Hobbyists, schools and robotics clubs want a ready mechanical base for small robot projects, so that they can spend their time on electronics and code. They need an aluminium-framed tracked tank chassis with an electric drive for each track, steered by running the tracks at different speeds. The buyer adds the cells, controller, motor driver and any servo, and wires up bare motor leads. It runs indoors on dry hard floors and short carpet. Users must be able to take it apart with hand tools.

The maker is a small hobby-robotics firm that assembles and packs in house. It buys from the usual trade suppliers: machining, casting, plastic and rubber moulding, printing, sheet metal, wire and spring work, extrusions, plating and catalogue parts.

| Item | Target or limit |
|---|---|
| Volume | 2,000 a year |
| Length × width × height | at most 215 × 275 × 75 mm |
| Mass without payload | at most 850 g |
| Payload on the deck | 2 kg |
| Hand's push on the middle of the deck, level floor | 150 N, no lasting bend |
| Speed without load, 12 V at the motors | at least 0.8 m/s |
| With payload | climbs 10°, turns on the spot on a hard floor |
| Ground clearance between the tracks, once wired | at least 12 mm |
| Current for each side | at most 2 A (driver's limit) |
| Servo | body 40.5 × 20 mm, screws on 49 × 10 mm |
| Motor driver | M3 screws on a 37 mm square |
| Two-cell holder | two M3 screws 20 mm apart |
| Controller (Arduino Uno R3) | M3 screws at (0, 0), (27.9, 0), (−5.1, 52.1), (43.1, 50.8) mm |

# The design

I start with the loads. With 2 kg on a vehicle of about 0.76 kg, the floor carries 2.76 × 9.81 = 27.1 N. A 150 N push brings that to 177 N, or 88 N a side. The push sizes the frame; the slope and the turn size the drive.

**Width comes from the deck, clearance from the motors**

The controller and driver lie side by side, and their holes span 105 mm across the vehicle. That leads to a deck 136 mm wide between side plates 149 mm apart. Two gearmotors fit inboard, end to end, with 66 mm between their solder tabs. The servo hangs between them, with 12.5 mm from its window to the tabs on each side.

The sprocket axis is 27.5 mm above the floor. A 33 mm motor with a central shaft would hang to 27.5 − 16.5 = 11 mm, which misses the clearance limit. I choose a gearbox whose shaft sits 7 mm below the motor's centre. The motor then clears by 18 mm, and the side plates by 16.5 mm.

I consider lifting the sprocket off the ground to spare the gearbox. The track would then stand only from the road wheel at x = −4 to the idler at 69.4. A load placed 5 mm behind the deck's centre would tip the vehicle back. So sprocket, road wheel and idler stand on one line and share the load, about 29 N each under the push. The ground contact is 135 mm long.

**Flat plates and four small brackets**

A folded tray would save screws, but 6061-T6 bends badly, and every axle would depend on the accuracy of a long fold. I use three flat laser-cut plates, which need no tooling at 2,000 a year, joined by four stamped angles. One side plate blank serves both sides.

The wheels' middle planes stand 107.5 mm from the centreline, so the deck is bent by more than its own span suggests. The deck's load is 85 N a side, and 85 × 107.5 = 9,100 N mm. Across the middle, 107.5 mm of metal is left between the openings. At 2 mm thick the stress is 9,100 / (107.5 × 2² / 6) = 127 MPa, against about 240 at yield. At 1.5 mm it would be 226 MPa. At 3 mm, deck and side plates together gain 80 g, which would take my estimate of 760 g to 840, close to the limit. I keep 2 mm.

The front brackets take 46 N each, with a 39.5 mm lever to the deck's edge. That gives 170 MPa in a 16 × 2 mm section, so they are stainless 304, which yields at about 205.

**A track that runs slack and still finds its teeth**

A toothed rubber belt has fewer pieces, but needs standing tension to stay in mesh, and that would load overhung axles all the time. Pinned links can run slack. Each track has 56 acetal links of 7.6 mm pitch on steel pins. Links twice as long would halve the count, but with ten teeth the speed would pulse by 1 − cos 18° = 5 %; with twenty it pulses by 1.2 %. One link mould serves both sides. With eight cavities, 224,000 links take 28,000 shots a year.

The sprocket has two tooth rings. The outer runs between the ends of the link bars, the inner through a window in each link. Skid turns push links sideways, so the inner teeth thin from 2 to 0.8 mm and the window opens to 4 mm. An inner tooth still enters when it is 1.6 mm out of line; the outer ring has 1.2 mm beside the links' fingers. Two horns on each link run between the wheel discs with 0.5 mm to spare on each side.

The sprocket is moulded in two ABS halves, so that the horns can pass between them. Both sit on an 8 mm square on an aluminium coupling. Twenty divides by four, so the two rings are in phase whichever way they go on. One M4 screw clamps both halves against the coupling's shoulder.

**Wheels on screws**

Each wheel turns on an M4 × 50 socket screw with two 684 bearings and 12 mm spacers. A thin nut clamps the inner rings, and a lock nut fixes the screw to the plate. At the plate's face the bending is 29 N × 31 mm = 900 N mm. On a 3.14 mm thread core that is about 300 MPa before tightening stress, against 1,080 at yield for class 12.9. The wheels are two moulded ABS discs cemented together, with a TPE tyre shut in a channel on each. The idler's hole is a slot with 4 mm of travel. That changes the track's path by 8 mm, more than one link.

**What the motors must give**

One sprocket turn moves the track 20 × 7.6 = 152 mm, so 0.8 m/s needs 316 rpm. The catalogue gearmotor runs free at 350 rpm on 12 V and is rated at 0.1 N m working and 0.3 stalled. Track friction of 0.03 N m, a tenth of the stall torque, would bring it down to 315 rpm, just too slow. So I order it with an eighth fewer turns of the same wire. It then runs free at 400 rpm and still stalls at 0.3 N m. At equal torque this winding heats up by a seventh more, so I count on 0.093 N m working. That makes 3.8 and 12.3 N of pull at the 24.3 mm pitch radius.

I allow 0.03 N m a side for track friction, still to be measured. A 10° slope adds 27.1 × sin 10° / 2 × 0.0243 = 0.057, so 0.087 in all. For a turn on the spot, the load stands on three wheels a side, on average 46 mm ahead of or behind the deck's middle. With a friction of 0.6 the floor resists with 0.6 × 27.1 × 0.046 = 0.75 N m. Over tracks 206 mm apart that is 3.6 N each, or 0.118 N m with track friction, which is above the working torque but well below stall. I estimate 1.5 A at stall for the catalogue winding, and so 1.5 × 400 / 350 = 1.7 A for this one.

**Leads, assembly and repair**

The leads come up through the servo window, cross the deck and drop through the 14 mm hole, where they hang with bare ends. Whoever fits a servo must reroute them.

The brackets go on the deck first, then the side plates with their motors. Couplings, sprocket halves and finished wheels follow. Links are pinned as a flat strip and wrapped round. Only 5.5 mm separates track and plate, so the 41 mm closing pin goes in from inboard ahead of the plate's front end. Pushing it out by its point opens the track again. The sprocket, set and motor screws get a plastic-safe cyanoacrylate threadlocker, because of the ABS hubs.

**Check against the brief**

- Volume: not shown yet. The link mould makes 28,000 shots a year, but 224,000 pins must also be pressed in house, and the hours for that are still to be worked out.
- Size: met. 193.5 mm long with the idler fully forward, 248 wide, 65.5 high over the screws and about 68 over the looped leads, within 215 × 275 × 75.
- Mass: met. My sum of estimated groups is 760 g, under 850; the first set must still be weighed.
- Payload: met for the frame's strength; the strip at the bracket screw, worked out in the next point, sees 290 × 19.6 / 170 = 33 MPa, against 240 at yield.
- Push of 150 N: to be tested. Deck, brackets and axles stay below yield at the sections worked above, but at a front bracket screw a strip of deck only as wide as the bracket would see 46 × 48.5 / (11.5 × 2² / 6) = 290 MPa, so the sheet beside it has to share the load. A plate calculation must prove that before release, or the brackets must become wider. I also have no side-load rating for the gearbox bushing; the supplier must give one that covers, at the sprocket, 4.5 N from the floor together with up to 12.3 N of track pull in running, and 29 N under the push.
- Speed: to be tested. With 0.03 N m of track friction the motors turn at 0.9 × 400 = 360 rpm, which is 0.91 m/s; the catalogue winding would give 0.798. A motor that is 10 % slow still gives 0.82 m/s, but then the measured friction may not exceed 0.036 N m.
- Slope: to be tested; 0.087 of 0.093 N m on an estimated friction.
- Turn on the spot: to be tested; 0.118 N m exceeds the 0.093 working torque, so I count on short turns only. How long one may last must be worked out from the motor's heating and put in the instructions. Short carpet isn't shown: it will ask for more, and its resistance must be measured.
- Clearance: met, 16.5 mm against 12 once the loose leads are wired up.
- Current: to be tested; 1.7 A estimated, and 1.9 A for a motor that is 10 % fast. Reversed at full speed, a motor would draw about 1.9 × 1.7 = 3.2 A, over the limit, so the instructions must tell the buyer to program a stop before each reversal.
- Mounting patterns: met, all cut in the deck.
- Taking apart with hand tools: met, down to the wheels' cemented discs and the gearmotors.

Some weak spots remain. Under the push, the deck's bending alone leans each side by about 4°, though it springs back: a mean moment of 6,600 N mm over the 59 mm to the bracket screws gives 6,600 × 59 / (69,000 × 83) = 0.068 rad. A pebble under one wheel during that push could put 88 N on one axle, about 900 MPa before tightening stress, so the lock nut's torque has to be calculated to leave room for it. The slack is set by hand, with no spring. The cemented discs make the outer bearings hard to replace. The drive figures hold for 12 V at the motors. After the driver's losses, three lithium cells give about 70 % and the two-cell holder about 40 % of the speed and torque. On two cells the motors stall at 0.4 × 0.3 = 0.12 N m, so with 2 kg aboard the vehicle would barely turn on the spot. So the payload needs a third cell in series, which raises the stall torque to 0.7 × 0.3 = 0.21 N m. The maker has yet to agree to it.

The third cell's holder, about 77 × 21 mm, lies lengthwise under the deck's left half, some 35 mm above the floor. A 10 mm hook-and-loop strap, to be packed with the kit but not in the model yet, holds it through two slots of 12 × 3 mm. The strap crosses the deck beneath the controller, which needs spacers of at least 5 mm. The holder covers most of the 24 mm opening, so its leads come up through the 14 mm hole. Beside the inner slot 112 mm of metal is left, and the push gives 85 × 88.5 / (112 × 2² / 6) = 101 MPa there, less than across the middle.

design.py (build123d, millimetres) builds the pieces and their assembly, and ends with product, the parts list, where each made piece names the folder of its shop programs. Its other words: bodies: what moves as one, the first standing still; joins: how the copies of a body hold; joints: a tree, each at 0 in the pose drawn; loops: pins that close a linkage; couples: gears, screws, belts and cables; rolls: how it runs on the floor; cables: drawn only; order: each copy with the way it comes from, and how far; show: about six seconds of the product at work; along: threaded on before the wire is fixed; carries: the load of its use; yearly: how many are made in a year; spec: the ratings, loads, sizes and flows of such a product; drives: what moves each axis; tools: tool points with their payload; tolerances: datums, sizes and fits that matter, by piece. Part 1 of 2:

FILE: design.py
"""Aluminium tracked chassis: a flat deck on two side plates, two gearmotors, two pinned plastic tracks.

x points forward, y to the left. Round pieces are built about z, which points outboard once they are fitted.
"""
from functools import cache
from math import acos, atan2, cos, degrees, dist, hypot, pi, radians, sin, sqrt, tan

from build123d import *


LEFT, RIGHT = 1, -1
ON_BASE = (Align.CENTER, Align.CENTER, Align.MIN)
UNDER_TOP = (Align.CENTER, Align.CENTER, Align.MAX)
DRAFT, SEAT_DRAFT, LEAD_IN = 1, 0.6, 0.3

# Deck
PLATE_T, PLATE_CORNER_R = 2, 1
DECK_L, DECK_W, DECK_TOP = 148, 136, 60.5
EDGE_HOLE_D, EDGE_HOLE_INSET, EDGE_HOLE_PITCH, LEFT_GROUP_X = 3, 4.5, 5, 2
MODULE_HOLE_D = 3.8
SERVO_X, SERVO_WINDOW, SERVO_HOLES = -45.2, (20.5, 41), (10, 49)  # standard servo, 40.5 x 20
DRIVER_AT, DRIVER_HOLES = (1.3, -32.2), 37  # L298N module
CELL_HOLDER_AT, CELL_HOLDER_PITCH = (54, -15.2), 20  # holder for two 18650 cells
CONTROLLER_AT, CONTROLLER_HOLE_D = (-20.2, 2.6), 3.2
CONTROLLER_HOLES = [(0, 0), (27.9, 0), (-5.1, 52.1), (43.1, 50.8)]  # Arduino Uno R3
SPARE_HOLES = [(1.2, 20), (1.2, 47.9)]
CELL_STRAP_SLOTS, CELL_STRAP_SLOT = [(12, 20.5), (12, 47.5)], (9, 3)  # a 10 mm strap holds the third cell's holder under the deck
DECK_OPENINGS = [((DRIVER_AT[0], -34), 19.5), ((-6.5, 0.5), 14), ((33.5, 35), 24)]  # place and diameter; the leads pass the second

# Side plates and brackets
SIDE_L, SIDE_H, SIDE_REAR_X = 164, 36, -85.5
SIDE_IN = 74.5  # the inner face, from the middle
SIDE_OUT = SIDE_IN + PLATE_T
M3, M4, M3_CLEAR, M4_CLEAR = 3, 4, 3.4, 4.5
AXLE_HOLE_D, BOSS_HOLE_D = 4.3, 10.3
IDLER_TRAVEL = 4  # sets the track's slack over a whole link; the washers cover the slot
BRACKET_XS = (-40.5, 34.5)
BRACKET_W, BRACKET_T, BRACKET_BEND_R, BRACKET_HOLE = 16, 2, 3, 15.5
BRACKET_TOP = DECK_TOP - PLATE_T
DECK_SCREW_Y, SIDE_SCREW_Z = SIDE_IN - BRACKET_HOLE, BRACKET_TOP - BRACKET_HOLE

# Track link: x runs from its own pin to the next, y from the inboard edge, z toward the ground
PITCH, LINKS, TRACK_W, TRACK_IN = 7.6, 56, 42, 82
KNUCKLE_R, HINGE_PLAY, SIDE_PLAY = 1.6, 0.25, 0.2
CLEAT_H, CLEAT_BACK, CLEAT_FRONT, CLEAT_RAMP = 3.4, -0.6, 1.4, 4.5
CLEAT_NOTCH_YS, CLEAT_NOTCH_W, CLEAT_NOTCH_DEPTH = (9.2, 19.2, 30), 1.4, 0.7
FINGER_ROOTS = [(2.7, 8.6), (13.5, 18.5), (23, 29.3), (33, 38.3)]  # from and to, across the track
FINGER_TIPS = [(4, 8), (14.8, 18), (23.8, 28.8), (34.3, 37.5)]
FINGER_RIM, POCKET_FLOOR, BUTTRESS = 0.8, -0.5, 0.9
WEB_L, WEB_RIB_W, WEB_RIB_TOP, EDGE_TAB_L, TOOTH_WINDOW = 5.6, 0.9, 1, 4.3, (9.8, 12.8)
HORN_H, HORN_ROOT, HORN_TIP, HORN_OFFSET = 4.5, (3.4, 1.8), (1.4, 1.2), 6.6
LINK_BEND, CLOSING_SWING = (-11, 30), 28  # how far a hinge folds outward and inward, and the last link swings
WINDOW_LEAD_IN = 0.5
BAR_BORE_D, FINGER_BORE_D, BORE_STEP = 1.3, 1.4, 0.03  # the bores widen by a step at each knuckle toward the link's edges
PIN_D, PIN_SUNK, PIN_TIP_D, PIN_POINT_L = 1.2, 0.5, 0.7, 1
PIN_KNURL_D, PIN_KNURL_L, PIN_CONE_L, KNURL_PRESS = 1.6, 2.5, 0.4, 0.1  # the knurl is straight, and only its crests cut into the seat
KNURL_SEAT_D = PIN_KNURL_D - KNURL_PRESS
KNURL_TOLERANCE, KNURL_SEAT_TOLERANCE = 0.02, 0.045  # plus or minus
PIN_L = TRACK_W - 2 * PIN_SUNK

# Disc wheels: z is measured from the wheels' middle plane
WHEEL_PLANE = 25.5
WHEEL_Y = TRACK_IN + WHEEL_PLANE
WHEEL_R, WHEEL_HALF, GROOVE_HALF = 23.5, 15.5, 8
TYRE_EDGE, TYRE_STEP_R = 0.7, 21.8
TYRE_SEAT_R, TYRE_STRETCH = 19.5, 0.15
TREAD_R = sqrt(WHEEL_R**2 - TYRE_SEAT_R**2 + (TYRE_SEAT_R - TYRE_STRETCH) ** 2)  # as moulded; on its seat it grows to WHEEL_R
GUIDE_R, GUIDE_T, GUIDE_EDGE_R, CHANNEL_DRAFT = 22.7, 1.5, 0.6, 2  # the flange behind each tyre, on which the horns run
LIP_R, LIP_FACE_W, LIP_T, RIM_FACE = 20.4, 1, 1.2, 15.3
WALL, BLEND_R = 1.8, 0.8
DISH_R, DISH_LOW, DISH_HIGH = 18.8, 10.9, 14.3
HUB_FLANGE_R, HUB_FACE, HUB_HOLE_R = 7.75, 11.5, 3.9
STUDS, STUD_CIRCLE_R, STUD_D, STUD_H = 6, 6.1, 1.6, 1
HUB_TUBE_R, SLEEVE_END, COLLAR_R, CEMENT_GAP = 6.5, -2, 5.2, 0.1
BEARING_BORE, BEARING_OD, BEARING_W = 4, 9, 4  # 684ZZ ball bearing
SEAT_D, SHOULDER_R, HUB_FLOAT = 9.1, 3.8, 0.3
RIBS, RIB_R, RIB_CRUSH, RIB_LEAD_IN = 6, 0.5, 0.15, 1

# Standard fasteners
WIDE_WASHER, M4_WASHER, M3_WASHER = (4.3, 12, 1), (4.3, 9, 0.8), (3.2, 7, 0.5)  # ISO 7093 and ISO 7089
NUT_AF, NUT_H, THIN_NUT_H, LOCK_NUT_H = 7, 3.2, 2, 5
SPACER_ID, SPACER_OD, SPACER_L, SPACER_CHAMFER = 4.2, 6, 12, 0.2
AXLE_SCREW_L, DECK_SCREW_L, SIDE_SCREW_L = 50, 12, 16
SPROCKET_SCREW_L, MOTOR_SCREW_L, SET_SCREW_L = 12, 10, 4

# The stack on each axle, from the plate outward. ISO 4762 M4 x 50 is plain for 30 at most; the nut clamps 32, so it stays on full thread
AXLE_NUT_Y = SIDE_OUT + WIDE_WASHER[2]
SPACER_YS = [AXLE_NUT_Y + THIN_NUT_H + k * (SPACER_L + BEARING_W) for k in range(2)]
BEARING_YS = [y + SPACER_L for y in SPACER_YS]
AXLE_HEAD_Y = BEARING_YS[1] + BEARING_W
HUB_TUBE_IN, HUB_TUBE_OUT = BEARING_YS[0] - WHEEL_Y, AXLE_HEAD_Y - WHEEL_Y

# Sprockets: z as for the wheels
TEETH, TOOTH_TIP_R, TOOTH_FLANK, SEAT_PLAY = 20, 26.5, 32, 0.2
PITCH_R = PITCH / 2 / sin(pi / TEETH)
ROOT_R = PITCH_R - KNUCKLE_R - SEAT_PLAY
TRAVEL_PER_DEGREE = TEETH * PITCH / 360
RING_T, RING_BORE_R, RIM_DEPTH, RIM_T = 2, 17.5, 3.5, 1.2
OUTER_RING_FACE, INNER_RING_FACE = 16, sum(TOOTH_WINDOW) / 2 - RING_T / 2 - WHEEL_PLANE
INNER_TIP_T = 0.8  # the inner teeth thin toward their tips, and find a window that is 1.5 out of line
BAND_RS, BAND_DEPTH, RING_STUD_D = (19.5, 21.7), 0.5, 1.1
SPOKES, SPOKE_T, SPOKE_SAG, SPOKE_FOOT, SPOKE_SUNK = 10, 1.8, 0.9, 5, 0.6
BOSS_R, BOSS_FACE, BOSS_BORE_R, BOSS_RIM, BOSS_STEP = 10, 11.5, 5.25, 1.3, 0.4
KEY_HUB_R, PILOT_PLAY, INNER_STUD_CIRCLE_R = 7.2, 0.2, 12
INNER_HUB_FACE, SPROCKET_SPLIT, SCREW_FLOOR, SCREW_FLOOR_T = -16.5, -11.5, 1, 2.5
KEY_AF, KEY_CORNER_R = 8, 1.5  # a square, so that the two rings of 20 teeth are in phase whichever way they go on
KEY_PLAY, KEY_RIB_PITCH, KEY_CRUSH = 0.2, 4, 0.08

# Coupling
COUPLING_D, COUPLING_Y, COUPLING_BORE_D, KEY_LEAD_IN = 12, 80, 5, 0.5
DRAW_UP = 0.5  # the square ends this far short of the outer half's floor, so that the screw clamps both halves
COUPLING_SHOULDER = WHEEL_Y + INNER_HUB_FACE - COUPLING_Y
COUPLING_L = WHEEL_Y + SCREW_FLOOR - SCREW_FLOOR_T - DRAW_UP - COUPLING_Y
M4_TAP_DRILL, DRILL_POINT, COUPLING_THREAD_L, COUPLING_DRILL_L = 3.3, 118, 10, 12
SET_SCREW_ZS = (3.5, 8)

# Axes: both tyres and the sprocket's roots stand on one line, the inner face of the lower run
RUN_TOP = CLEAT_H + KNUCKLE_R
PIN_LINE_R = WHEEL_R + KNUCKLE_R
IDLER_WRAP_R = hypot(PIN_LINE_R, PITCH / 2)
SPROCKET_X, ROAD_WHEEL_X, IDLER_X = -65.5, -4, 69.4
SPROCKET_Z, WHEEL_Z = RUN_TOP + ROOT_R, RUN_TOP + WHEEL_R
FLOOR_RUN = ((IDLER_X - SPROCKET_X) // PITCH - 1) * PITCH  # how far one link travels flat on the floor
AXLES = [(ROAD_WHEEL_X, WHEEL_Z), (IDLER_X, WHEEL_Z)]

# 33GB-520 gearmotor: z = 0 is the gearbox face, y points up
MOTOR_R, GEARBOX_L, CAN_L, CAP_L = 16.5, 16, 19, 3
CAN_R, CAN_T, CAP_BOSS_R, CAP_BOSS_L = 16.3, 0.8, 5, 3
CAN_RIM_R, CAN_RIM_L = 16.45, 4  # the can's mouth is sized for the end cap
COVER_EDGE_R, COVER_NICK_ANGLES, COVER_NICK = 0.5, (-20, 160), (0.4, 4, 0.8)  # staking marks: depth, width, length
CAN_END = -GEARBOX_L - CAN_L
CAP_END = CAN_END - CAP_L
CAP_TABS = [(112, 3, 2), (157, 1.2, 1.5), (292, 3, 2), (337, 1.2, 1.5)]  # angle, width, length
CAP_NOTCH_ANGLES, CAP_NOTCH = (45, 225), (1.5, 4)
SHAFT_OFFSET = 7
MOTOR_Z = SPROCKET_Z + SHAFT_OFFSET
SHAFT_D, SHAFT_L, SHAFT_FLAT, SHAFT_FLAT_L, RUNNING_PLAY = 5, 15.5, 2, 9.5, 0.04
COUPLING_BORE_L = SIDE_IN + SHAFT_L - COUPLING_Y  # pushed home on the shaft's end, the coupling lines the sprocket up with the wheels
OUTPUT_BOSS_D, OUTPUT_BOSS_L, BUSHING_D = 10, 3, 7
POSTS, POST_CIRCLE_R, POST_D, POST_THREAD_L = 3, 13, 4.5, 7
COVER_T, FRONT_PLATE_T, BACK_PLATE_T = 0.6, 2, 1.2
GEAR_ROOM = (BACK_PLATE_T - GEARBOX_L, -COVER_T - FRONT_PLATE_T)
STAGES = [(0.4, 10, 30), (0.4, 11, 33), (0.5, 12, 30)]  # module, pinion, wheel
STAGE_LEVELS = [(-14, -11.8), (-11.3, -8.3), (-7.8, -2.8)]
GEAR_SHIFT, BACKLASH, GEAR_PIN_D, FIRST_PIN_ANGLE, JOURNAL_D = 0.3, 0.08, 1.5, 35, 3
ROTOR_SHAFT_D, ROTOR_BUSH_D, ROTOR_BUSH_L, ROTOR_R, STACK = 2, 5, 2.5, 11, (-29, -21)
MAGNET_SPAN, MAGNET_ARC, AIR_GAP = (-30, -20), 130, 0.4
POLES, POLE_W, POLE_SHOE_T, POLE_GAP, COIL_SPAN, COIL_T = 3, 3, 1.5, 2, (3.8, 8.4), 2.2
COMMUTATOR_D, COMMUTATOR_SPAN = 5, (-36.2, -32)
TERMINAL_X, TERMINAL_W, TERMINAL_T, TERMINAL_L = 12.5, 2, 0.3, 3.5

# Motor leads: from under the deck up through the servo window, down through the middle hole, to their loose ends
LEAD_D, SLEEVE_D, CORE_D, BARE_L = 2.4, 3, 1.3, 6
LEAD_RISES = {"black": [(2, -5, 7.5), (14, -13, 16)], "red": [(0.5, -7, 6)]}  # from the tab: forward, outboard, up
LEAD_ROUTES = {
    (RIGHT, "black"): [(-46, -13, 56), (-34, -8.5, 63), (-20, -6.5, 64.5), (-6, -3.5, 59.5), (10, 0, 43), (33, 12, 21), (55, 29, 7), (71, 44, 8)],
    (RIGHT, "red"): [(-45, -8, 55), (-34, -5.5, 63), (-20, -3.5, 64.5), (-5, -0.8, 59.5), (10, 4, 43), (29, 15, 20), (42, 27, 12), (51, 41, 12)],
    (LEFT, "red"): [(-48, 12, 58), (-35, 6, 64), (-21, 2, 66.5), (-5, 1.8, 60), (9, 9, 45), (24, 23, 31), (42, 40, 20), (57, 49, 16)],
    (LEFT, "black"): [(-44, 17, 57), (-33, 10.5, 63.5), (-20, 5.5, 65.5), (-6, 4.3, 59.5), (6, 12, 44), (20, 24, 27), (36, 36, 14), (48, 45, 9)]}

# Each sprocket's working and stall torque and its speed without load; the supply; the payload and a hand's push on the deck
RATED_NM, STALL_NM, FREE_RPM, VOLTS, PAYLOAD_KG, HAND_N = 0.093, 0.3, 400, 12, 2, 150


def polar(radius, angle, about=(0, 0)):
    return about[0] + radius * cos(radians(angle)), about[1] + radius * sin(radians(angle))


def bearing_to(a, b):
    return degrees(atan2(b[1] - a[1], b[0] - a[0]))


def draft(depth, angle=DRAFT):
    """How far a moulded wall leans over this depth."""
    return depth * tan(radians(angle))


def half_section(*points):
    """A profile of (radius, z) points, to be revolved about z; a third number rounds that corner."""
    with BuildSketch(Plane.XZ) as section:
        Polygon(*[point[:2] for point in points], align=None)
        for r, z, corner_r in (point for point in points if len(point) == 3):
            fillet(section.vertices().sort_by_distance((r, z))[0], corner_r)
    return section.sketch


def across(y):
    """A plane at y with the link's x and z on it; it extrudes toward -y."""
    return Plane.XZ.offset(-y)


def drafted(face, height, angle=DRAFT):
    """A prism on a level face, whose walls lean in as it rises or falls by height."""
    with BuildPart() as prism:
        extrude(face, amount=height, dir=(0, 0, 1))
    walls = prism.faces().filter_by(Plane.XY, reverse=True)
    return prism.solid().draft(walls, Plane(face.center(), z_dir=(0, 0, height)), angle)


def crush_rib(length):
    """A rib without draft for the wall of a moulded seat; it stands on the seat's floor and runs out in a lead-in."""
    with BuildPart() as rib:
        revolve(half_section((0, 0), (RIB_R, 0), (RIB_R, length - RIB_LEAD_IN), (RIB_R / 3, length - LEAD_IN), (0, length - LEAD_IN)), Axis.Z)
    return rib.part


# ---------------------------------------------------------------- frame

POST_PLACES = [polar(POST_CIRCLE_R, 90 + k * 360 / POSTS) for k in range(POSTS)]


def make_deck():
    hole_x, hole_y = DECK_L / 2 - EDGE_HOLE_INSET, DECK_W / 2 - EDGE_HOLE_INSET
    with BuildPart() as deck:
        with BuildSketch():
            RectangleRounded(DECK_L, DECK_W, PLATE_CORNER_R)
            with Locations((SERVO_X, 0)):
                Rectangle(*SERVO_WINDOW, mode=Mode.SUBTRACT)
            with Locations(*CELL_STRAP_SLOTS):
                SlotCenterToCenter(*CELL_STRAP_SLOT, mode=Mode.SUBTRACT)
        extrude(amount=PLATE_T)
        with GridLocations(2 * hole_x, 2 * hole_y, 2, 2):
            Hole(EDGE_HOLE_D / 2)
        with GridLocations(2 * hole_x, EDGE_HOLE_PITCH, 2, 3):
            Hole(EDGE_HOLE_D / 2)
        with Locations((0, -hole_y), (LEFT_GROUP_X, hole_y)), GridLocations(EDGE_HOLE_PITCH, 0, 3, 1):
            Hole(EDGE_HOLE_D / 2)
        with Locations((SERVO_X, 0)), GridLocations(*SERVO_HOLES, 2, 2):
            Hole(MODULE_HOLE_D / 2)
        with Locations(DRIVER_AT), GridLocations(DRIVER_HOLES, DRIVER_HOLES, 2, 2):
            Hole(MODULE_HOLE_D / 2)
        with Locations(CELL_HOLDER_AT), GridLocations(CELL_HOLDER_PITCH, 0, 2, 1):
            Hole(MODULE_HOLE_D / 2)
        with Locations(CONTROLLER_AT), Locations(*CONTROLLER_HOLES):
            Hole(CONTROLLER_HOLE_D / 2)
        with Locations(*SPARE_HOLES):
            Hole(CONTROLLER_HOLE_D / 2)
        with Locations(*[(x, side * DECK_SCREW_Y) for x in BRACKET_XS for side in (LEFT, RIGHT)]):
            Hole(M4_CLEAR / 2)
        for place, diameter in DECK_OPENINGS:
            with Locations(place):
                Hole(diameter / 2)
    return deck.part


def make_side_plate():
    """Flat, with the motor's axis at the origin; one blank serves both sides."""
    with BuildPart() as plate:
        with BuildSketch():
            with Locations((SIDE_REAR_X + SIDE_L / 2 - SPROCKET_X, 0)):
                RectangleRounded(SIDE_L, SIDE_H, PLATE_CORNER_R)
            with Locations((IDLER_X - SPROCKET_X, WHEEL_Z - MOTOR_Z)):
                SlotCenterToCenter(IDLER_TRAVEL, AXLE_HOLE_D, mode=Mode.SUBTRACT)
        extrude(amount=PLATE_T)
        with Locations((0, -SHAFT_OFFSET)):
            Hole(BOSS_HOLE_D / 2)  # locates the gearbox
        with Locations(*POST_PLACES):
            Hole(M3_CLEAR / 2)
        with Locations(*[(x - SPROCKET_X, SIDE_SCREW_Z - MOTOR_Z) for x in BRACKET_XS]):
            Hole(M4_CLEAR / 2)
        with Locations((ROAD_WHEEL_X - SPROCKET_X, WHEEL_Z - MOTOR_Z)):
            Hole(AXLE_HOLE_D / 2)
    return plate.part


def make_bracket():
    """The heel lies along x; the legs run along -y and +z."""
    heel_r = BRACKET_BEND_R + BRACKET_T
    with BuildPart() as bracket:
        with BuildSketch(Plane.YZ) as section:
            Rectangle(BRACKET_HOLE, BRACKET_HOLE, align=(Align.MAX, Align.MIN))
            fillet(section.vertices().sort_by_distance((0, 0))[0], heel_r)
            with Locations((-BRACKET_T, BRACKET_T)):
                Rectangle(BRACKET_HOLE, BRACKET_HOLE, align=(Align.MAX, Align.MIN), mode=Mode.SUBTRACT)
            fillet(section.vertices().sort_by_distance((-BRACKET_T, BRACKET_T))[0], BRACKET_BEND_R)
        extrude(amount=BRACKET_W / 2, both=True)
        for leg in (Plane.XY.shift_origin((0, -BRACKET_HOLE, 0)), Plane.XZ.shift_origin((0, 0, BRACKET_HOLE))):
            with Locations(leg):
                Cylinder(BRACKET_W / 2, BRACKET_T, align=ON_BASE)  # round ends
                Cylinder(M4_CLEAR / 2, BRACKET_T, align=ON_BASE, mode=Mode.SUBTRACT)
    return bracket.part


# ---------------------------------------------------------------- track

HINGE_R = KNUCKLE_R + HINGE_PLAY
POCKET_START = HINGE_R + BUTTRESS
FINGER_YS = [(y0 + y1) / 2 for y0, y1 in FINGER_TIPS]
WEB_YS = [(before[1] + after[0]) / 2 for before, after in zip(FINGER_TIPS, FINGER_TIPS[1:])]


def hinge_gaps():
    """The rooms in the bar for the fingers of the link before, open backward and inward, where they widen."""
    lean = draft(HINGE_R)
    with BuildPart() as gaps:
        with BuildSketch(across(TRACK_W)):
            with BuildLine():
                Polyline((0, HINGE_R), (-HINGE_R, HINGE_R), (-HINGE_R, -HINGE_R), (HINGE_R + lean, -HINGE_R), (HINGE_R, 0))
                RadiusArc((HINGE_R, 0), (0, HINGE_R), -HINGE_R)
            make_face()
        extrude(amount=TRACK_W)
        with BuildSketch(Plane.YZ):
            for y, (y0, y1) in zip(FINGER_YS, FINGER_TIPS):
                with Locations((y, 0)):
                    Trapezoid(y1 - y0 + 2 * (SIDE_PLAY + 2 * lean), 4 * HINGE_R, 90 - DRAFT)
        extrude(amount=PITCH, both=True, mode=Mode.INTERSECT)
    return gaps.part


def stepped(bore_d, *ys):
    """The outline of a bore that starts at the first y and widens by a step at each of the next."""
    return [((bore_d + k * BORE_STEP) / 2, y) for k, span in enumerate(zip(ys, ys[1:])) for y in span]


def pin_bores(outboard_half):
    """The inboard or outboard half of the bar's bore and of the fingers'. The halves meet between two knuckles.

    The pin enters from inboard: there both bores have a lead-in, and the bar's has the seat and the stop for the knurl.
    The fingers' bore is set back by its play, so that a pulled track keeps the sprocket's pitch.
    """
    if outboard_half:
        bar, fingers = stepped(BAR_BORE_D, *FINGER_YS[1:], TRACK_W), stepped(FINGER_BORE_D, *WEB_YS[1:], TRACK_W)
    else:
        cone_end, seat_r, first_finger = PIN_SUNK + PIN_KNURL_L + PIN_CONE_L, KNURL_SEAT_D / 2, FINGER_TIPS[0][0]
        stop_low, stop_high = (cone_end - PIN_CONE_L * (d - PIN_D) / (PIN_KNURL_D - PIN_D) for d in (BAR_BORE_D + BORE_STEP, 2 * seat_r))
        bar = [*stepped(BAR_BORE_D, FINGER_YS[1], FINGER_YS[0], stop_low), (seat_r, stop_high), (seat_r, LEAD_IN), (seat_r + LEAD_IN, 0)]
        mouth_r = (FINGER_BORE_D + BORE_STEP) / 2 + LEAD_IN + SIDE_PLAY
        fingers = [*stepped(FINGER_BORE_D, WEB_YS[1], WEB_YS[0], first_finger + LEAD_IN), (mouth_r, first_finger - SIDE_PLAY), (mouth_r, 0)]
    with BuildPart() as bores:
        for x, outline in ((0, bar), (PITCH - (FINGER_BORE_D - PIN_D) / 2, fingers)):
            with BuildSketch(), Locations((x, 0)):
                Polygon((0, outline[0][1]), *outline, (0, outline[-1][1]), align=None)
            revolve(axis=Axis((x, 0, 0), (0, 1, 0)))
    return bores.part


def finger_plan(root, tip, inset, end):
    """The corners of a finger's outline from the pocket's start to x = end, so far inside its flanks."""
    (r0, r1), (t0, t1) = ((y0 + inset, y1 - inset) for y0, y1 in (root, tip))
    return [(POCKET_START, r0), (WEB_L, t0), (end, t0), (end, t1), (WEB_L, t1), (POCKET_START, r1)]


def make_track_link():
    """A cleated bar with four pocketed fingers, which hinge in the next link's bar. Its walls lean away from the plane of the pins."""
    with BuildPart() as fingers:
        for root, tip in zip(FINGER_ROOTS, FINGER_TIPS):
            with BuildSketch() as plan:
                Polygon((-KNUCKLE_R, root[0]), *finger_plan(root, tip, 0, 2 * PITCH), (-KNUCKLE_R, root[1]), align=None)
            extrude(amount=POCKET_FLOOR)
            add([drafted(plan.face(), CLEAT_H), drafted(plan.face().moved(Pos(0, 0, POCKET_FLOOR)), -CLEAT_H)])
        with BuildSketch(across(TRACK_W)):
            with BuildLine():
                Polyline((PITCH, KNUCKLE_R), (CLEAT_FRONT + BUTTRESS, KNUCKLE_R), (CLEAT_FRONT, KNUCKLE_R + BUTTRESS),
                         (0, 0), (0, -KNUCKLE_R), (PITCH, -KNUCKLE_R))
                ThreePointArc((PITCH, -KNUCKLE_R), (PITCH + KNUCKLE_R, 0), (PITCH, KNUCKLE_R))
            make_face()
        extrude(amount=TRACK_W, mode=Mode.INTERSECT)
        # Ribbed webs close the gaps between the fingers, and a tab reaches to the inboard edge
        for y0, y1, end in ((0, FINGER_YS[0], EDGE_TAB_L), (FINGER_YS[0], FINGER_YS[-1], WEB_L)):
            with BuildSketch(across(y1)):
                Polygon((0, -KNUCKLE_R), (end - draft(KNUCKLE_R), -KNUCKLE_R), (end, 0), (end - draft(WEB_RIB_TOP), WEB_RIB_TOP),
                        (end - WEB_RIB_W + draft(WEB_RIB_TOP - POCKET_FLOOR), WEB_RIB_TOP), (end - WEB_RIB_W, POCKET_FLOOR),
                        (KNUCKLE_R, POCKET_FLOOR), (KNUCKLE_R, 0), (0, 0), align=None)
            extrude(amount=y1 - y0)
        # The window for the inner sprocket's teeth, with a lead-in on their side
        half_w, throat = (TOOTH_WINDOW[1] - TOOTH_WINDOW[0]) / 2, WINDOW_LEAD_IN - KNUCKLE_R
        flank = [(half_w + WINDOW_LEAD_IN, -KNUCKLE_R), (half_w + draft(-throat), throat), (half_w, 0), (half_w + draft(KNUCKLE_R), KNUCKLE_R)]
        with BuildSketch(Plane.YZ), Locations((sum(TOOTH_WINDOW) / 2, 0)):
            Polygon(*flank, *[(-y, z) for y, z in reversed(flank)], align=None)
        extrude(amount=PITCH, mode=Mode.SUBTRACT)
        # Pockets
        for root, tip in zip(FINGER_ROOTS, FINGER_TIPS):
            with BuildSketch(Plane.XY.offset(KNUCKLE_R), mode=Mode.PRIVATE) as mouth:
                Polygon(*finger_plan(root, tip, FINGER_RIM + draft(KNUCKLE_R), PITCH - KNUCKLE_R), align=None)
            add(drafted(mouth.sketch.face(), POCKET_FLOOR - KNUCKLE_R), mode=Mode.SUBTRACT)

    with BuildPart() as link:
        # The bar, round where the sprocket drives it, with its cleat
        with BuildSketch(across(TRACK_W)):
            with BuildLine():
                Polyline((KNUCKLE_R, 0), (CLEAT_FRONT, CLEAT_H), (CLEAT_BACK, CLEAT_H), (-KNUCKLE_R, 0))
                ThreePointArc((-KNUCKLE_R, 0), (0, -KNUCKLE_R), (KNUCKLE_R, 0))
            make_face()
        extrude(amount=TRACK_W)
        with BuildSketch(Plane.YZ):
            for edge, inward in ((0, 1), (TRACK_W, -1)):
                with BuildLine():
                    Polyline((edge, KNUCKLE_R), (edge, CLEAT_H), (edge + inward * CLEAT_RAMP, CLEAT_H))
                    TangentArc((edge + inward * CLEAT_RAMP, CLEAT_H), (edge, KNUCKLE_R), tangent=(-inward, 0))
                make_face()
            with Locations(*[(y, CLEAT_H) for y in CLEAT_NOTCH_YS]):
                Trapezoid(CLEAT_NOTCH_W, 2 * CLEAT_NOTCH_DEPTH, 90 - DRAFT, rotation=180)
        extrude(amount=KNUCKLE_R, both=True, mode=Mode.SUBTRACT)
        add(fingers.part)
        # Guide horns
        for y in (WHEEL_PLANE - HORN_OFFSET, WHEEL_PLANE + HORN_OFFSET):
            for z, size in ((-KNUCKLE_R, HORN_ROOT), (-KNUCKLE_R - HORN_H, HORN_TIP)):
                with BuildSketch(Plane.XY.offset(z)), Locations((PITCH / 2, y)):
                    Rectangle(*size)
            loft()
        add([hinge_gaps(), pin_bores(outboard_half=False), pin_bores(outboard_half=True)], mode=Mode.SUBTRACT)
    return link.part


PIN_SECTION = [(0, 0), (PIN_KNURL_D / 2, 0), (PIN_KNURL_D / 2, PIN_KNURL_L), (PIN_D / 2, PIN_KNURL_L + PIN_CONE_L),
               (PIN_D / 2, PIN_L - PIN_POINT_L), (PIN_TIP_D / 2, PIN_L), (0, PIN_L)]


def make_track_pin():
    """The knurled end holds in the inboard end of the link's bar, where no tooth strikes. It is pushed out again by its point."""
    with BuildPart() as pin:
        revolve(half_section(*PIN_SECTION), Axis.Z)
    return pin.part


def above_floor(x, z):
    """A pin stays on the lower run until the wheel's circle rises from it."""
    return x, max(z, CLEAT_H)


def track_path(s, sag):
    """The point (x, z) at s along the pins' line: along the floor, round the idler, back over the road wheel, round the sprocket."""
    span = IDLER_X - SPROCKET_X
    s %= 2 * span + pi * (IDLER_WRAP_R + PITCH_R)
    if s < span:
        return SPROCKET_X + s, CLEAT_H
    if (s := s - span) < pi * IDLER_WRAP_R:
        return above_floor(*polar(IDLER_WRAP_R, degrees(s / IDLER_WRAP_R) - 90, (IDLER_X, WHEEL_Z)))
    if (s := s - pi * IDLER_WRAP_R) < span:
        x = IDLER_X - s
        crests = [(IDLER_X, WHEEL_Z + IDLER_WRAP_R), (ROAD_WHEEL_X, WHEEL_Z + PIN_LINE_R + 0.05), (SPROCKET_X, SPROCKET_Z + PITCH_R)]
        (x0, z0), (x1, z1) = crests[:2] if x > ROAD_WHEEL_X else crests[1:]
        along = (x - x0) / (x1 - x0)
        return x, z0 + (z1 - z0) * sin(along * pi / 2) ** 2 - sag * sin(along * pi) ** 2
    return above_floor(*polar(PITCH_R, degrees((s - span) / PITCH_R) + 90, (SPROCKET_X, SPROCKET_Z)))


@cache
def track_pins(turn=0):
    """Where the pins lie once the sprocket has turned so far forward; the upper run sags until the track closes."""
    taut, slack = 0, 8
    for _ in range(24):
        sag, s = (taut + slack) / 2, -turn * TRAVEL_PER_DEGREE
        pins = [track_path(s, sag)]
        for _ in range(LINKS):
            s += PITCH
            for _ in range(4):
                s += PITCH - dist(pins[-1], track_path(s, sag))
            pins.append(track_path(s, sag))
        taut, slack = (sag, slack) if pins[-1][0] > pins[0][0] else (taut, sag)
    return pins[:-1]


def link_ends(side, turn=0):
    """Bar and finger end of each link, from a link on the floor. One link serves both sides, so the two tracks point opposite ways."""
    pins = track_pins(turn) if side == RIGHT else (track_pins(turn)[2:] + track_pins(turn)[:2])[::-1]
    return list(zip(pins, pins[1:] + pins[:1]))


def link_planes(side):
    ends = [[Vector(x, side * TRACK_IN, z) for x, z in link] for link in link_ends(side)]
    return [Plane(bar, x_dir=fingers - bar, z_dir=(fingers - bar).cross(Vector(0, side, 0))) for bar, fingers in ends]


# ---------------------------------------------------------------- sprockets

def tooth_ring(z):
    """Round seats for the link bars, with straight flanks up to the tips."""
    seat_r = KNUCKLE_R + SEAT_PLAY
    seat_end = polar(seat_r, 90 + TOOTH_FLANK, (PITCH_R, 0))
    flank_end = polar(PITCH / 2, TOOTH_FLANK, seat_end)
    with BuildSketch() as gap:
        with Locations((PITCH_R, 0)):
            Circle(seat_r)
        Polygon((seat_end[0], -seat_end[1]), (flank_end[0], -flank_end[1]), flank_end, seat_end, align=None)
    with BuildSketch(Plane.XY.offset(z)) as ring:
        Circle(TOOTH_TIP_R)
        with PolarLocations(0, TEETH):
            add(gap.sketch, mode=Mode.SUBTRACT)
        Circle(RING_BORE_R + WALL / 2, mode=Mode.SUBTRACT)
    return ring.sketch


def stud_band(z):
    """The sunk band on a tooth ring, less a stud under each tooth."""
    with BuildSketch(Plane.XY.offset(z)) as band:
        Circle(BAND_RS[1])
        Circle(BAND_RS[0], mode=Mode.SUBTRACT)
        with PolarLocations(sum(BAND_RS) / 2, TEETH, start_angle=180 / TEETH):
            Circle(RING_STUD_D / 2, mode=Mode.SUBTRACT)
    return band.sketch


def key_socket(mouth, floor):
    """Takes the coupling's square. Two crush ribs on each flat centre it and leave no backlash."""
    depth = floor - mouth
    play, rib = KEY_PLAY + 2 * draft(depth - LEAD_IN, SEAT_DRAFT), crush_rib(depth)
    with BuildPart() as socket:
        with BuildSketch(Plane.XY.offset(mouth)):
            RectangleRounded(KEY_AF + play + 2 * LEAD_IN, KEY_AF + play + 2 * LEAD_IN, KEY_CORNER_R + play / 2 + LEAD_IN)
        extrude(amount=LEAD_IN, taper=45)
        extrude(socket.faces().sort_by(Axis.Z)[-1], amount=depth - LEAD_IN, taper=SEAT_DRAFT)
        with Locations(Plane((0, 0, floor), z_dir=(0, 0, -1))), PolarLocations((KEY_AF - KEY_CRUSH) / 2 + RIB_R, 4), GridLocations(0, KEY_RIB_PITCH, 1, 2):
            add(rib, mode=Mode.SUBTRACT)
    return socket.part


RIM_BACK = OUTER_RING_FACE - RIM_DEPTH
HUB_END_R = KEY_HUB_R - draft(BOSS_FACE - WALL - SPROCKET_SPLIT, SEAT_DRAFT)


def make_outer_sprocket():
    """A tooth ring on ten dished spokes round a sunk hub, whose end is a pilot in the inner half."""
    ring_back, boss_back, boss_edge = OUTER_RING_FACE - RING_T, BOSS_FACE - WALL, BOSS_FACE - BOSS_STEP
    spoke_low = (BOSS_R - BOSS_RIM / 2, boss_edge - SPOKE_SUNK)
    spoke_high = (RING_BORE_R + RIM_T / 2, OUTER_RING_FACE - SPOKE_SUNK / 2)
    with BuildPart() as spokes:
        with BuildSketch(Plane.XY.offset(SPOKE_FOOT)), PolarLocations((BOSS_R + RING_BORE_R) / 2, SPOKES):
            Rectangle(RING_BORE_R - BOSS_R + 2 * WALL, SPOKE_T)
        extrude(amount=OUTER_RING_FACE - SPOKE_FOOT, taper=DRAFT)
        with BuildSketch(Plane.XZ):
            with BuildLine():
                Polyline(spoke_low, (spoke_low[0], SPOKE_FOOT), (BOSS_R + LEAD_IN, SPOKE_FOOT),
                         (RING_BORE_R - LEAD_IN, RIM_BACK), (spoke_high[0], RIM_BACK), spoke_high)
                SagittaArc(spoke_high, spoke_low, SPOKE_SAG)
            make_face()
        revolve(axis=Axis.Z, mode=Mode.INTERSECT)

    rim_lean, boss_lean, skirt_r = draft(RIM_DEPTH), draft(BOSS_FACE - SPOKE_FOOT), BOSS_R - BOSS_RIM
    with BuildPart() as sprocket:
        # Rim and teeth
        revolve(half_section(
            (RING_BORE_R - rim_lean, RIM_BACK), (RING_BORE_R + RIM_T - rim_lean, RIM_BACK), (RING_BORE_R + RIM_T, ring_back, BLEND_R / 2),
            (BAND_RS[0], ring_back), (BAND_RS[0], OUTER_RING_FACE), (RING_BORE_R, OUTER_RING_FACE)), Axis.Z)
        extrude(tooth_ring(ring_back), amount=RING_T)
        extrude(stud_band(OUTER_RING_FACE), amount=-BAND_DEPTH, mode=Mode.SUBTRACT)
        # Hub, cored from behind, with a deep well for the screw
        revolve(half_section(
            (M4_CLEAR / 2, SPROCKET_SPLIT), (HUB_END_R - LEAD_IN, SPROCKET_SPLIT), (HUB_END_R, SPROCKET_SPLIT + LEAD_IN),
            (KEY_HUB_R, boss_back, BLEND_R / 2), (skirt_r, boss_back, BLEND_R / 2), (skirt_r + boss_lean, SPOKE_FOOT),
            (BOSS_R + boss_lean, SPOKE_FOOT), (BOSS_R, boss_edge), (skirt_r, boss_edge), (skirt_r - BOSS_STEP, BOSS_FACE), (BOSS_BORE_R, BOSS_FACE),
            (BOSS_BORE_R - draft(BOSS_FACE - SCREW_FLOOR), SCREW_FLOOR, BLEND_R / 2), (M4_CLEAR / 2, SCREW_FLOOR)), Axis.Z)
        add(spokes.part)
        add(key_socket(SPROCKET_SPLIT, SCREW_FLOOR - SCREW_FLOOR_T), mode=Mode.SUBTRACT)
    return sprocket.part


def make_inner_sprocket():  # a dished drum
    ring_back, web_face, drum_r = INNER_RING_FACE + RING_T, -GROOVE_HALF - WALL, RING_BORE_R + WALL
    lean, tip_lean = draft(-GROOVE_HALF - INNER_RING_FACE), (RING_T - INNER_TIP_T) / 2
    cup_r, cup_back = HUB_END_R + PILOT_PLAY / 2, SPROCKET_SPLIT - WALL
    with BuildPart() as teeth:
        extrude(tooth_ring(INNER_RING_FACE), amount=RING_T)
        for face, way in ((INNER_RING_FACE, 1), (ring_back, -1)):
            taper = half_section((PITCH_R, face), (2 * TOOTH_TIP_R - PITCH_R, face), (2 * TOOTH_TIP_R - PITCH_R, face + 2 * way * tip_lean))
            revolve(taper, Axis.Z, mode=Mode.SUBTRACT)
    with BuildPart() as sprocket:
        revolve(half_section(
            (0, INNER_HUB_FACE), (HUB_END_R - lean, INNER_HUB_FACE), (HUB_END_R, cup_back, BLEND_R / 2), (cup_r + WALL, cup_back, BLEND_R),
            (cup_r + WALL + lean, web_face, BLEND_R), (RING_BORE_R - lean, web_face, BLEND_R),
            (RING_BORE_R, INNER_RING_FACE), (drum_r, INNER_RING_FACE), (drum_r, ring_back), (drum_r - lean, -GROOVE_HALF, BLEND_R + WALL),
            (cup_r + lean, -GROOVE_HALF, BLEND_R), (cup_r, SPROCKET_SPLIT), (0, SPROCKET_SPLIT)), Axis.Z)
        add(teeth.part)
        extrude(stud_band(INNER_RING_FACE), amount=BAND_DEPTH, mode=Mode.SUBTRACT)
        with Locations((0, 0, web_face)), PolarLocations(INNER_STUD_CIRCLE_R, STUDS):
            Cylinder(STUD_D / 2, STUD_H, align=UNDER_TOP)
        add(key_socket(INNER_HUB_FACE, SPROCKET_SPLIT), mode=Mode.SUBTRACT)
    return sprocket.part


def make_coupling():
    """Bored for the 5 mm D shaft, whose end meets the bore's floor. The sprocket's screw draws both halves along the square, against its shoulder."""
    bore_r, drill_r, drill_end = COUPLING_BORE_D / 2, M4_TAP_DRILL / 2, COUPLING_L - COUPLING_DRILL_L
    with BuildPart() as coupling:
        Cylinder(COUPLING_D / 2, COUPLING_SHOULDER, align=ON_BASE)
        chamfer(coupling.edges().sort_by(Axis.Z)[0], LEAD_IN)
        with BuildSketch(Plane.XY.offset(COUPLING_SHOULDER)):
            RectangleRounded(KEY_AF, KEY_AF, KEY_CORNER_R)
        extrude(amount=COUPLING_L - COUPLING_SHOULDER)
        chamfer(coupling.edges().group_by(Axis.Z)[-1], KEY_LEAD_IN)
        revolve(half_section((0, 0), (bore_r + LEAD_IN, 0), (bore_r, LEAD_IN), (bore_r, COUPLING_BORE_L), (0, COUPLING_BORE_L)), Axis.Z, mode=Mode.SUBTRACT)
        revolve(half_section((0, COUPLING_L), (M4 / 2, COUPLING_L), (M4 / 2, COUPLING_L - COUPLING_THREAD_L), (drill_r, COUPLING_L - COUPLING_THREAD_L),
                             (drill_r, drill_end), (0, drill_end - drill_r / tan(radians(DRILL_POINT / 2)))), Axis.Z, mode=Mode.SUBTRACT)
        with BuildSketch(Plane.XZ), Locations(*[(0, z) for z in SET_SCREW_ZS]):
            Circle(M3 / 2)
        extrude(amount=-COUPLING_D, mode=Mode.SUBTRACT)
    return coupling.part


# ---------------------------------------------------------------- disc wheels

LIP_BACK, GUIDE_FACE = RIM_FACE - LIP_T, GROOVE_HALF + GUIDE_T


def rim_points(way):
    """A disc's rim, from the dish's face over the lip, the tyre's channel and the guide flange to the dish's back."""
    inside, lean = TYRE_SEAT_R - WALL, draft(LIP_BACK - GROOVE_HALF)
    lip_lean, guide_lean = (draft(r - TYRE_SEAT_R, CHANNEL_DRAFT) for r in (LIP_R, GUIDE_R))
    points = [(DISH_R, DISH_HIGH, BLEND_R), (LIP_R - LIP_FACE_W, RIM_FACE), (LIP_R, RIM_FACE, LEAD_IN), (LIP_R, LIP_BACK + lip_lean), (TYRE_SEAT_R, LIP_BACK),
              (TYRE_SEAT_R, GUIDE_FACE), (GUIDE_R, GUIDE_FACE - guide_lean), (GUIDE_R, GROOVE_HALF, GUIDE_EDGE_R),
              (inside + lean, GROOVE_HALF), (inside, DISH_HIGH - WALL - LEAD_IN, BLEND_R)]
    return [(r, way * z, *corner) for r, z, *corner in points]


def make_outer_disc():
    """Its sleeve is cemented over the inner disc's hub, and its collar keeps the outer bearing in."""
    mouth_r, socket_floor, sleeve_r = HUB_TUBE_R + CEMENT_GAP, HUB_FACE - WALL, HUB_TUBE_R + WALL
    sleeve_l, collar_lean = socket_floor - SLEEVE_END, draft(HUB_FACE - HUB_TUBE_OUT)
    with BuildPart() as disc:
        revolve(half_section(
            (HUB_HOLE_R, HUB_TUBE_OUT), (HUB_HOLE_R + collar_lean, HUB_FACE), (HUB_FLANGE_R, HUB_FACE), (HUB_FLANGE_R, DISH_LOW),
            *rim_points(1), (sleeve_r, DISH_LOW - WALL, BLEND_R), (sleeve_r - draft(sleeve_l), SLEEVE_END),
            (mouth_r + LEAD_IN, SLEEVE_END), (mouth_r, SLEEVE_END + LEAD_IN), (mouth_r - draft(sleeve_l, SEAT_DRAFT), socket_floor, BLEND_R / 2),
            (COLLAR_R + collar_lean, socket_floor, BLEND_R / 2), (COLLAR_R, HUB_TUBE_OUT)), Axis.Z)
        with Locations((0, 0, HUB_FACE)), PolarLocations(STUD_CIRCLE_R, STUDS):
            Cylinder(STUD_D / 2, STUD_H, align=ON_BASE)
    return disc.part


def make_inner_disc():
    """Its hub grips both bearings by crush ribs. The outer one is pressed home on its shoulder and locates the wheel.

    The inner one is pressed by both rings until the punch stops on the hub's end. It stays clear of its shoulder, so the axle nut can't load the balls.
    """
    seat_r = SEAT_D / 2
    mouth_r = seat_r + draft(BEARING_W)
    root_r = HUB_TUBE_R + draft(SLEEVE_END + DISH_LOW)
    end_r = HUB_TUBE_R - draft(HUB_TUBE_OUT - SLEEVE_END, SEAT_DRAFT)
    inner_shoulder, outer_shoulder = HUB_TUBE_IN + BEARING_W + HUB_FLOAT, HUB_TUBE_OUT - BEARING_W
    rib = crush_rib(BEARING_W)
    with BuildPart() as disc:
        revolve(half_section(
            (mouth_r + LEAD_IN, HUB_TUBE_IN), (HUB_TUBE_R, HUB_TUBE_IN), (root_r, -DISH_LOW, BLEND_R), (HUB_FLANGE_R, -DISH_LOW), *rim_points(-1),
            (HUB_TUBE_R + WALL, WALL - DISH_LOW), (root_r, WALL - DISH_LOW, BLEND_R), (HUB_TUBE_R, SLEEVE_END),
            (end_r, HUB_TUBE_OUT - LEAD_IN), (end_r - LEAD_IN, HUB_TUBE_OUT),
            (mouth_r + LEAD_IN, HUB_TUBE_OUT), (mouth_r, HUB_TUBE_OUT - LEAD_IN), (seat_r, outer_shoulder),
            (SHOULDER_R + draft(SPACER_L), outer_shoulder), (SHOULDER_R, inner_shoulder),
            (seat_r, inner_shoulder), (mouth_r, HUB_TUBE_IN + LEAD_IN)), Axis.Z)
        for shoulder, way in ((outer_shoulder, 1), (inner_shoulder, -1)):
            with Locations(Plane((0, 0, shoulder), z_dir=(0, 0, way))), PolarLocations((BEARING_OD - RIB_CRUSH) / 2 + RIB_R, RIBS):
                add(rib)
    return disc.part

def make_tyre():
    """As moulded. Stretched over the lip into its channel, it grows to the wheel's radius."""
    bore_r, step_z = TYRE_SEAT_R - TYRE_STRETCH, WHEEL_HALF - TYRE_EDGE
    with BuildPart() as tyre:
        revolve(half_section(
            (bore_r, GUIDE_FACE, LEAD_IN), (TREAD_R, GUIDE_FACE, LEAD_IN), (TREAD_R, step_z, TYRE_EDGE),
            (TYRE_STEP_R + LEAD_IN, step_z), (TYRE_STEP_R, WHEEL_HALF), (LIP_R, WHEEL_HALF), (LIP_R, LIP_BACK), (bore_r, LIP_BACK)), Axis.Z)
    return tyre.part


# ---------------------------------------------------------------- bought: standard parts

def make_ring(bore, outside, length):
    """A washer, bushing or inner bearing ring standing on z = 0."""
    with BuildPart() as ring:
        Cylinder(outside / 2, length, align=ON_BASE)
        Hole(bore / 2)
    return ring.part


def make_spacer():
    with BuildPart() as spacer:
        Cylinder(SPACER_OD / 2, SPACER_L, align=ON_BASE)
        Hole(SPACER_ID / 2)
        chamfer(spacer.edges().filter_by(GeomType.CIRCLE), SPACER_CHAMFER)
    return spacer.part


def make_cap_screw(d, length):
    """ISO 4762."""
    head_d, key = {M3: (5.5, 2.5), M4: (7, 3)}[d]
    with BuildPart() as screw:
        Cylinder(head_d / 2, d, align=ON_BASE)
        fillet(screw.edges().sort_by(Axis.Z)[-1], d / 10)
        Cylinder(d / 2, length, align=UNDER_TOP)
        chamfer(screw.edges().sort_by(Axis.Z)[0], 0.12 * d)
        with BuildSketch(Plane.XY.offset(d)):
            RegularPolygon(key / 2, 6, major_radius=False)
        extrude(amount=-0.55 * d, mode=Mode.SUBTRACT)
    return screw.part


def make_set_screw():
    """ISO 4026 M3."""
    with BuildPart() as screw:
        Cylinder(M3 / 2, SET_SCREW_L, align=UNDER_TOP)
        chamfer(screw.edges().sort_by(Axis.Z)[0], 0.36)
        with BuildSketch():
            RegularPolygon(1.5 / 2, 6, major_radius=False)
        extrude(amount=-1.5, mode=Mode.SUBTRACT)
    return screw.part


def make_nut(height=NUT_H, locking=False):
    """An M4 nut: ISO 4035 if thin, ISO 10511 with its nylon collar."""
    flat_r, corner_r, bevel = NUT_AF / 2, NUT_AF / sqrt(3), 0.4
    face_r, past_corners = flat_r - 0.1, corner_r + 0.1
    with BuildPart() as nut:
        with BuildSketch():
            RegularPolygon(corner_r, 6)
        extrude(amount=height)
        revolve(half_section((0, 0), (face_r, 0), (past_corners, bevel), (past_corners, height - bevel), (face_r, height), (0, height)),
                Axis.Z, mode=Mode.INTERSECT)
        if locking:
            Cylinder(flat_r - 0.2, LOCK_NUT_H, align=ON_BASE)
            fillet(nut.edges().sort_by(Axis.Z)[-1], 0.6)
        Hole(M4 / 2)
    return nut.part


def make_bearing_inner():
    return make_ring(BEARING_BORE, 5.6, BEARING_W)


def make_bearing_outer():
    """The outer ring with its balls and sunk shields."""
    shield_r, land_r, outside_r, sunk = 2.85, 3.8, BEARING_OD / 2, 0.3
    with BuildPart() as ring:
        revolve(half_section((shield_r, sunk), (land_r, sunk), (land_r, 0), (outside_r, 0), (outside_r, BEARING_W), (land_r, BEARING_W),
                             (land_r, BEARING_W - sunk), (shield_r, BEARING_W - sunk)), Axis.Z)
    return ring.part


# ---------------------------------------------------------------- bought: the gearmotor

CENTRES = [module * (pinion + wheel) / 2 for module, pinion, wheel in STAGES]
OUTPUT_AT = (0, -SHAFT_OFFSET)
FIRST_PIN_AT = polar(CENTRES[0], FIRST_PIN_ANGLE)
PIN_TO_OUTPUT = dist(FIRST_PIN_AT, OUTPUT_AT)
SECOND_PIN_AT = polar(CENTRES[1], bearing_to(FIRST_PIN_AT, OUTPUT_AT)
                      - degrees(acos((CENTRES[1] ** 2 + PIN_TO_OUTPUT**2 - CENTRES[2] ** 2) / (2 * CENTRES[1] * PIN_TO_OUTPUT))), FIRST_PIN_AT)
GEAR_AXES = [(0, 0), FIRST_PIN_AT, SECOND_PIN_AT, OUTPUT_AT]


def gear_turns():
    """How far rotor, both clusters and output are turned, so that each pinion meshes with its wheel."""
    turns = [0]
    for k in reversed(range(len(STAGES))):
        _, pinion, wheel = STAGES[k]
        line = bearing_to(GEAR_AXES[k + 1], GEAR_AXES[k])
        turns.insert(0, (line + 180 + (180 - wheel * (turns[0] - line)) / pinion) % (360 / pinion))
    return turns


def gear_outline(module, teeth, shift, z):
    """Involute teeth of 20 degrees, one of them on +x."""
    pressure, pitch_r = radians(20), module * teeth / 2
    base_r, tip_r, root_r = pitch_r * cos(pressure), pitch_r + module * (1 + shift), pitch_r - module * (1.25 - shift)
    half_tooth = (module * (pi / 2 + 2 * shift * tan(pressure)) - BACKLASH / 2) / (2 * pitch_r) + tan(pressure) - pressure
    start_r = max(base_r, root_r)
    flank = [(r, degrees(half_tooth - tan(acos(base_r / r)) + acos(base_r / r))) for r in (start_r, (start_r + tip_r) / 2, tip_r)]
    with BuildSketch(Plane.XY.offset(z)) as gear:
        with BuildLine():
            for angle in (k * 360 / teeth for k in range(teeth)):
                rising, falling = ([polar(r, angle + way * half) for r, half in flank] for way in (-1, 1))
                next_root = [polar(root_r, angle + flank[0][1]), polar(root_r, angle + 360 / teeth - flank[0][1])]
                ThreePointArc(*rising)
                Line(rising[-1], falling[-1])
                ThreePointArc(*falling)
                Polyline(*([falling[0], *next_root, polar(start_r, angle + 360 / teeth - flank[0][1])] if start_r > root_r else next_root))
        make_face()
    return gear.sketch


def make_gearbox_cover():
    with BuildPart() as cover:
        Cylinder(MOTOR_R, GEARBOX_L - BACK_PLATE_T, align=UNDER_TOP)
        fillet(cover.edges().sort_by(Axis.Z)[-1], COVER_EDGE_R)
        chamfer(cover.edges().sort_by(Axis.Z)[0], 0.2)
        for angle in COVER_NICK_ANGLES:
            with PolarLocations(MOTOR_R, 1, start_angle=angle):
                Box(2 * COVER_NICK[0], *COVER_NICK[1:], align=UNDER_TOP, mode=Mode.SUBTRACT)
        with Locations((0, 0, -COVER_T)):
            Cylinder(MOTOR_R - COVER_T, GEARBOX_L, align=UNDER_TOP, mode=Mode.SUBTRACT)
        with Locations(OUTPUT_AT):
            Hole(OUTPUT_BOSS_D / 2)
        with Locations(*POST_PLACES):
            Hole(M3_CLEAR / 2)
    return cover.part


def make_gearbox_front():
    with BuildPart() as plate:
        with Locations((0, 0, GEAR_ROOM[1])):
            Cylinder(MOTOR_R - COVER_T, FRONT_PLATE_T, align=ON_BASE)
            with Locations(OUTPUT_AT):
                Cylinder(OUTPUT_BOSS_D / 2, OUTPUT_BOSS_L - GEAR_ROOM[1], align=ON_BASE)
        chamfer(plate.edges().sort_by(Axis.Z)[-1], LEAD_IN)
        with Locations(OUTPUT_AT):
            Hole(BUSHING_D / 2)
        with Locations(*POST_PLACES):
            Hole(POST_D / 2)
        with Locations(FIRST_PIN_AT, SECOND_PIN_AT):
            Hole(GEAR_PIN_D / 2)
    return plate.part


def make_gearbox_back():
    with BuildPart() as plate:
        with Locations((0, 0, -GEARBOX_L)):
            Cylinder(MOTOR_R, BACK_PLATE_T, align=ON_BASE)
        chamfer(plate.edges().filter_by(GeomType.CIRCLE), 0.2)
        Hole(ROTOR_BUSH_D / 2)
        with Locations(OUTPUT_AT, *POST_PLACES):
            Hole(JOURNAL_D / 2)
        with Locations(FIRST_PIN_AT, SECOND_PIN_AT):
            Hole(GEAR_PIN_D / 2)
    return plate.part


def make_gearbox_post():
    """Riveted into the back plate, and tapped M3 for a motor screw."""
    with BuildPart() as post:
        with Locations((0, 0, -COVER_T)):
            Cylinder(POST_D / 2, -COVER_T - GEAR_ROOM[0], align=UNDER_TOP)
            Cylinder(JOURNAL_D / 2, GEARBOX_L - COVER_T, align=UNDER_TOP)
            Cylinder(M3 / 2, POST_THREAD_L + 1, align=UNDER_TOP, mode=Mode.SUBTRACT)
    return post.part


def make_gear_pin():
    with BuildPart() as pin:
        with Locations((0, 0, -COVER_T)):
            Cylinder(GEAR_PIN_D / 2, GEARBOX_L - COVER_T, align=UNDER_TOP)
    return pin.part


def make_cluster_gear(stage):
    """The wheel of this stage and the pinion of the next, on a sleeve that runs on a fixed pin."""
    (wheel_low, wheel_high), (_, pinion_high) = STAGE_LEVELS[stage:stage + 2]
    with BuildPart() as gear:
        extrude(gear_outline(STAGES[stage][0], STAGES[stage][2], -GEAR_SHIFT, wheel_low), amount=wheel_high - wheel_low)
        extrude(gear_outline(*STAGES[stage + 1][:2], GEAR_SHIFT, wheel_high), amount=pinion_high - wheel_high)
        with Locations((0, 0, sum(GEAR_ROOM) / 2)):
            Cylinder(GEAR_PIN_D / 2 + 0.5, GEAR_ROOM[1] - GEAR_ROOM[0] - 0.2)
        Hole((GEAR_PIN_D + RUNNING_PLAY) / 2)
    return gear.part


def make_output_shaft():
    low, high = STAGE_LEVELS[-1]
    with BuildPart() as shaft:
        with Locations((0, 0, low)):
            Cylinder((SHAFT_D - RUNNING_PLAY) / 2, SHAFT_L - low, align=ON_BASE)
            chamfer(shaft.edges().sort_by(Axis.Z)[-1], LEAD_IN)
            Cylinder((JOURNAL_D - RUNNING_PLAY) / 2, GEARBOX_L + low - 0.2, align=UNDER_TOP)
            Cylinder(JOURNAL_D / 2 + 0.5, low - GEAR_ROOM[0] - 0.1, align=UNDER_TOP)
        extrude(gear_outline(STAGES[-1][0], STAGES[-1][2], -GEAR_SHIFT, low), amount=high - low)
        with Locations((0, SHAFT_FLAT, SHAFT_L)):
            Box(SHAFT_D, SHAFT_D, SHAFT_FLAT_L, align=(Align.CENTER, Align.MIN, Align.MAX), mode=Mode.SUBTRACT)
    return shaft.part


def cap_tabs():
    """Where the end cap keys into the can's rim."""
    with BuildPart() as tabs:
        for angle, width, length in CAP_TABS:
            with Locations((0, 0, CAN_END)), PolarLocations(CAN_R - CAN_T / 2, 1, start_angle=angle):
                Box(2 * CAN_T, width, length, align=ON_BASE)
        Cylinder(MOTOR_R, -CAP_END, align=UNDER_TOP, mode=Mode.INTERSECT)
    return tabs.part


def make_motor_can():
    with BuildPart() as can:
        with Locations((0, 0, -GEARBOX_L)):
            Cylinder(CAN_R, CAN_L, align=UNDER_TOP)
            fillet(can.edges().sort_by(Axis.Z)[-1], 0.6)
        with Locations((0, 0, CAN_END)):
            Cylinder(CAN_RIM_R, CAN_RIM_L, align=ON_BASE)
            Cylinder(CAN_R - CAN_T, CAN_L - CAN_T, align=ON_BASE, mode=Mode.SUBTRACT)
        Hole(ROTOR_BUSH_D / 2)
        add(cap_tabs(), mode=Mode.SUBTRACT)
    return can.part


def make_magnet():
    inside, outside, (low, high) = ROTOR_R + AIR_GAP, CAN_R - CAN_T, MAGNET_SPAN
    with BuildPart() as magnet:
        revolve(half_section((inside, low), (outside, low), (outside, high), (inside, high)), Axis.Z, MAGNET_ARC)
    return magnet.part
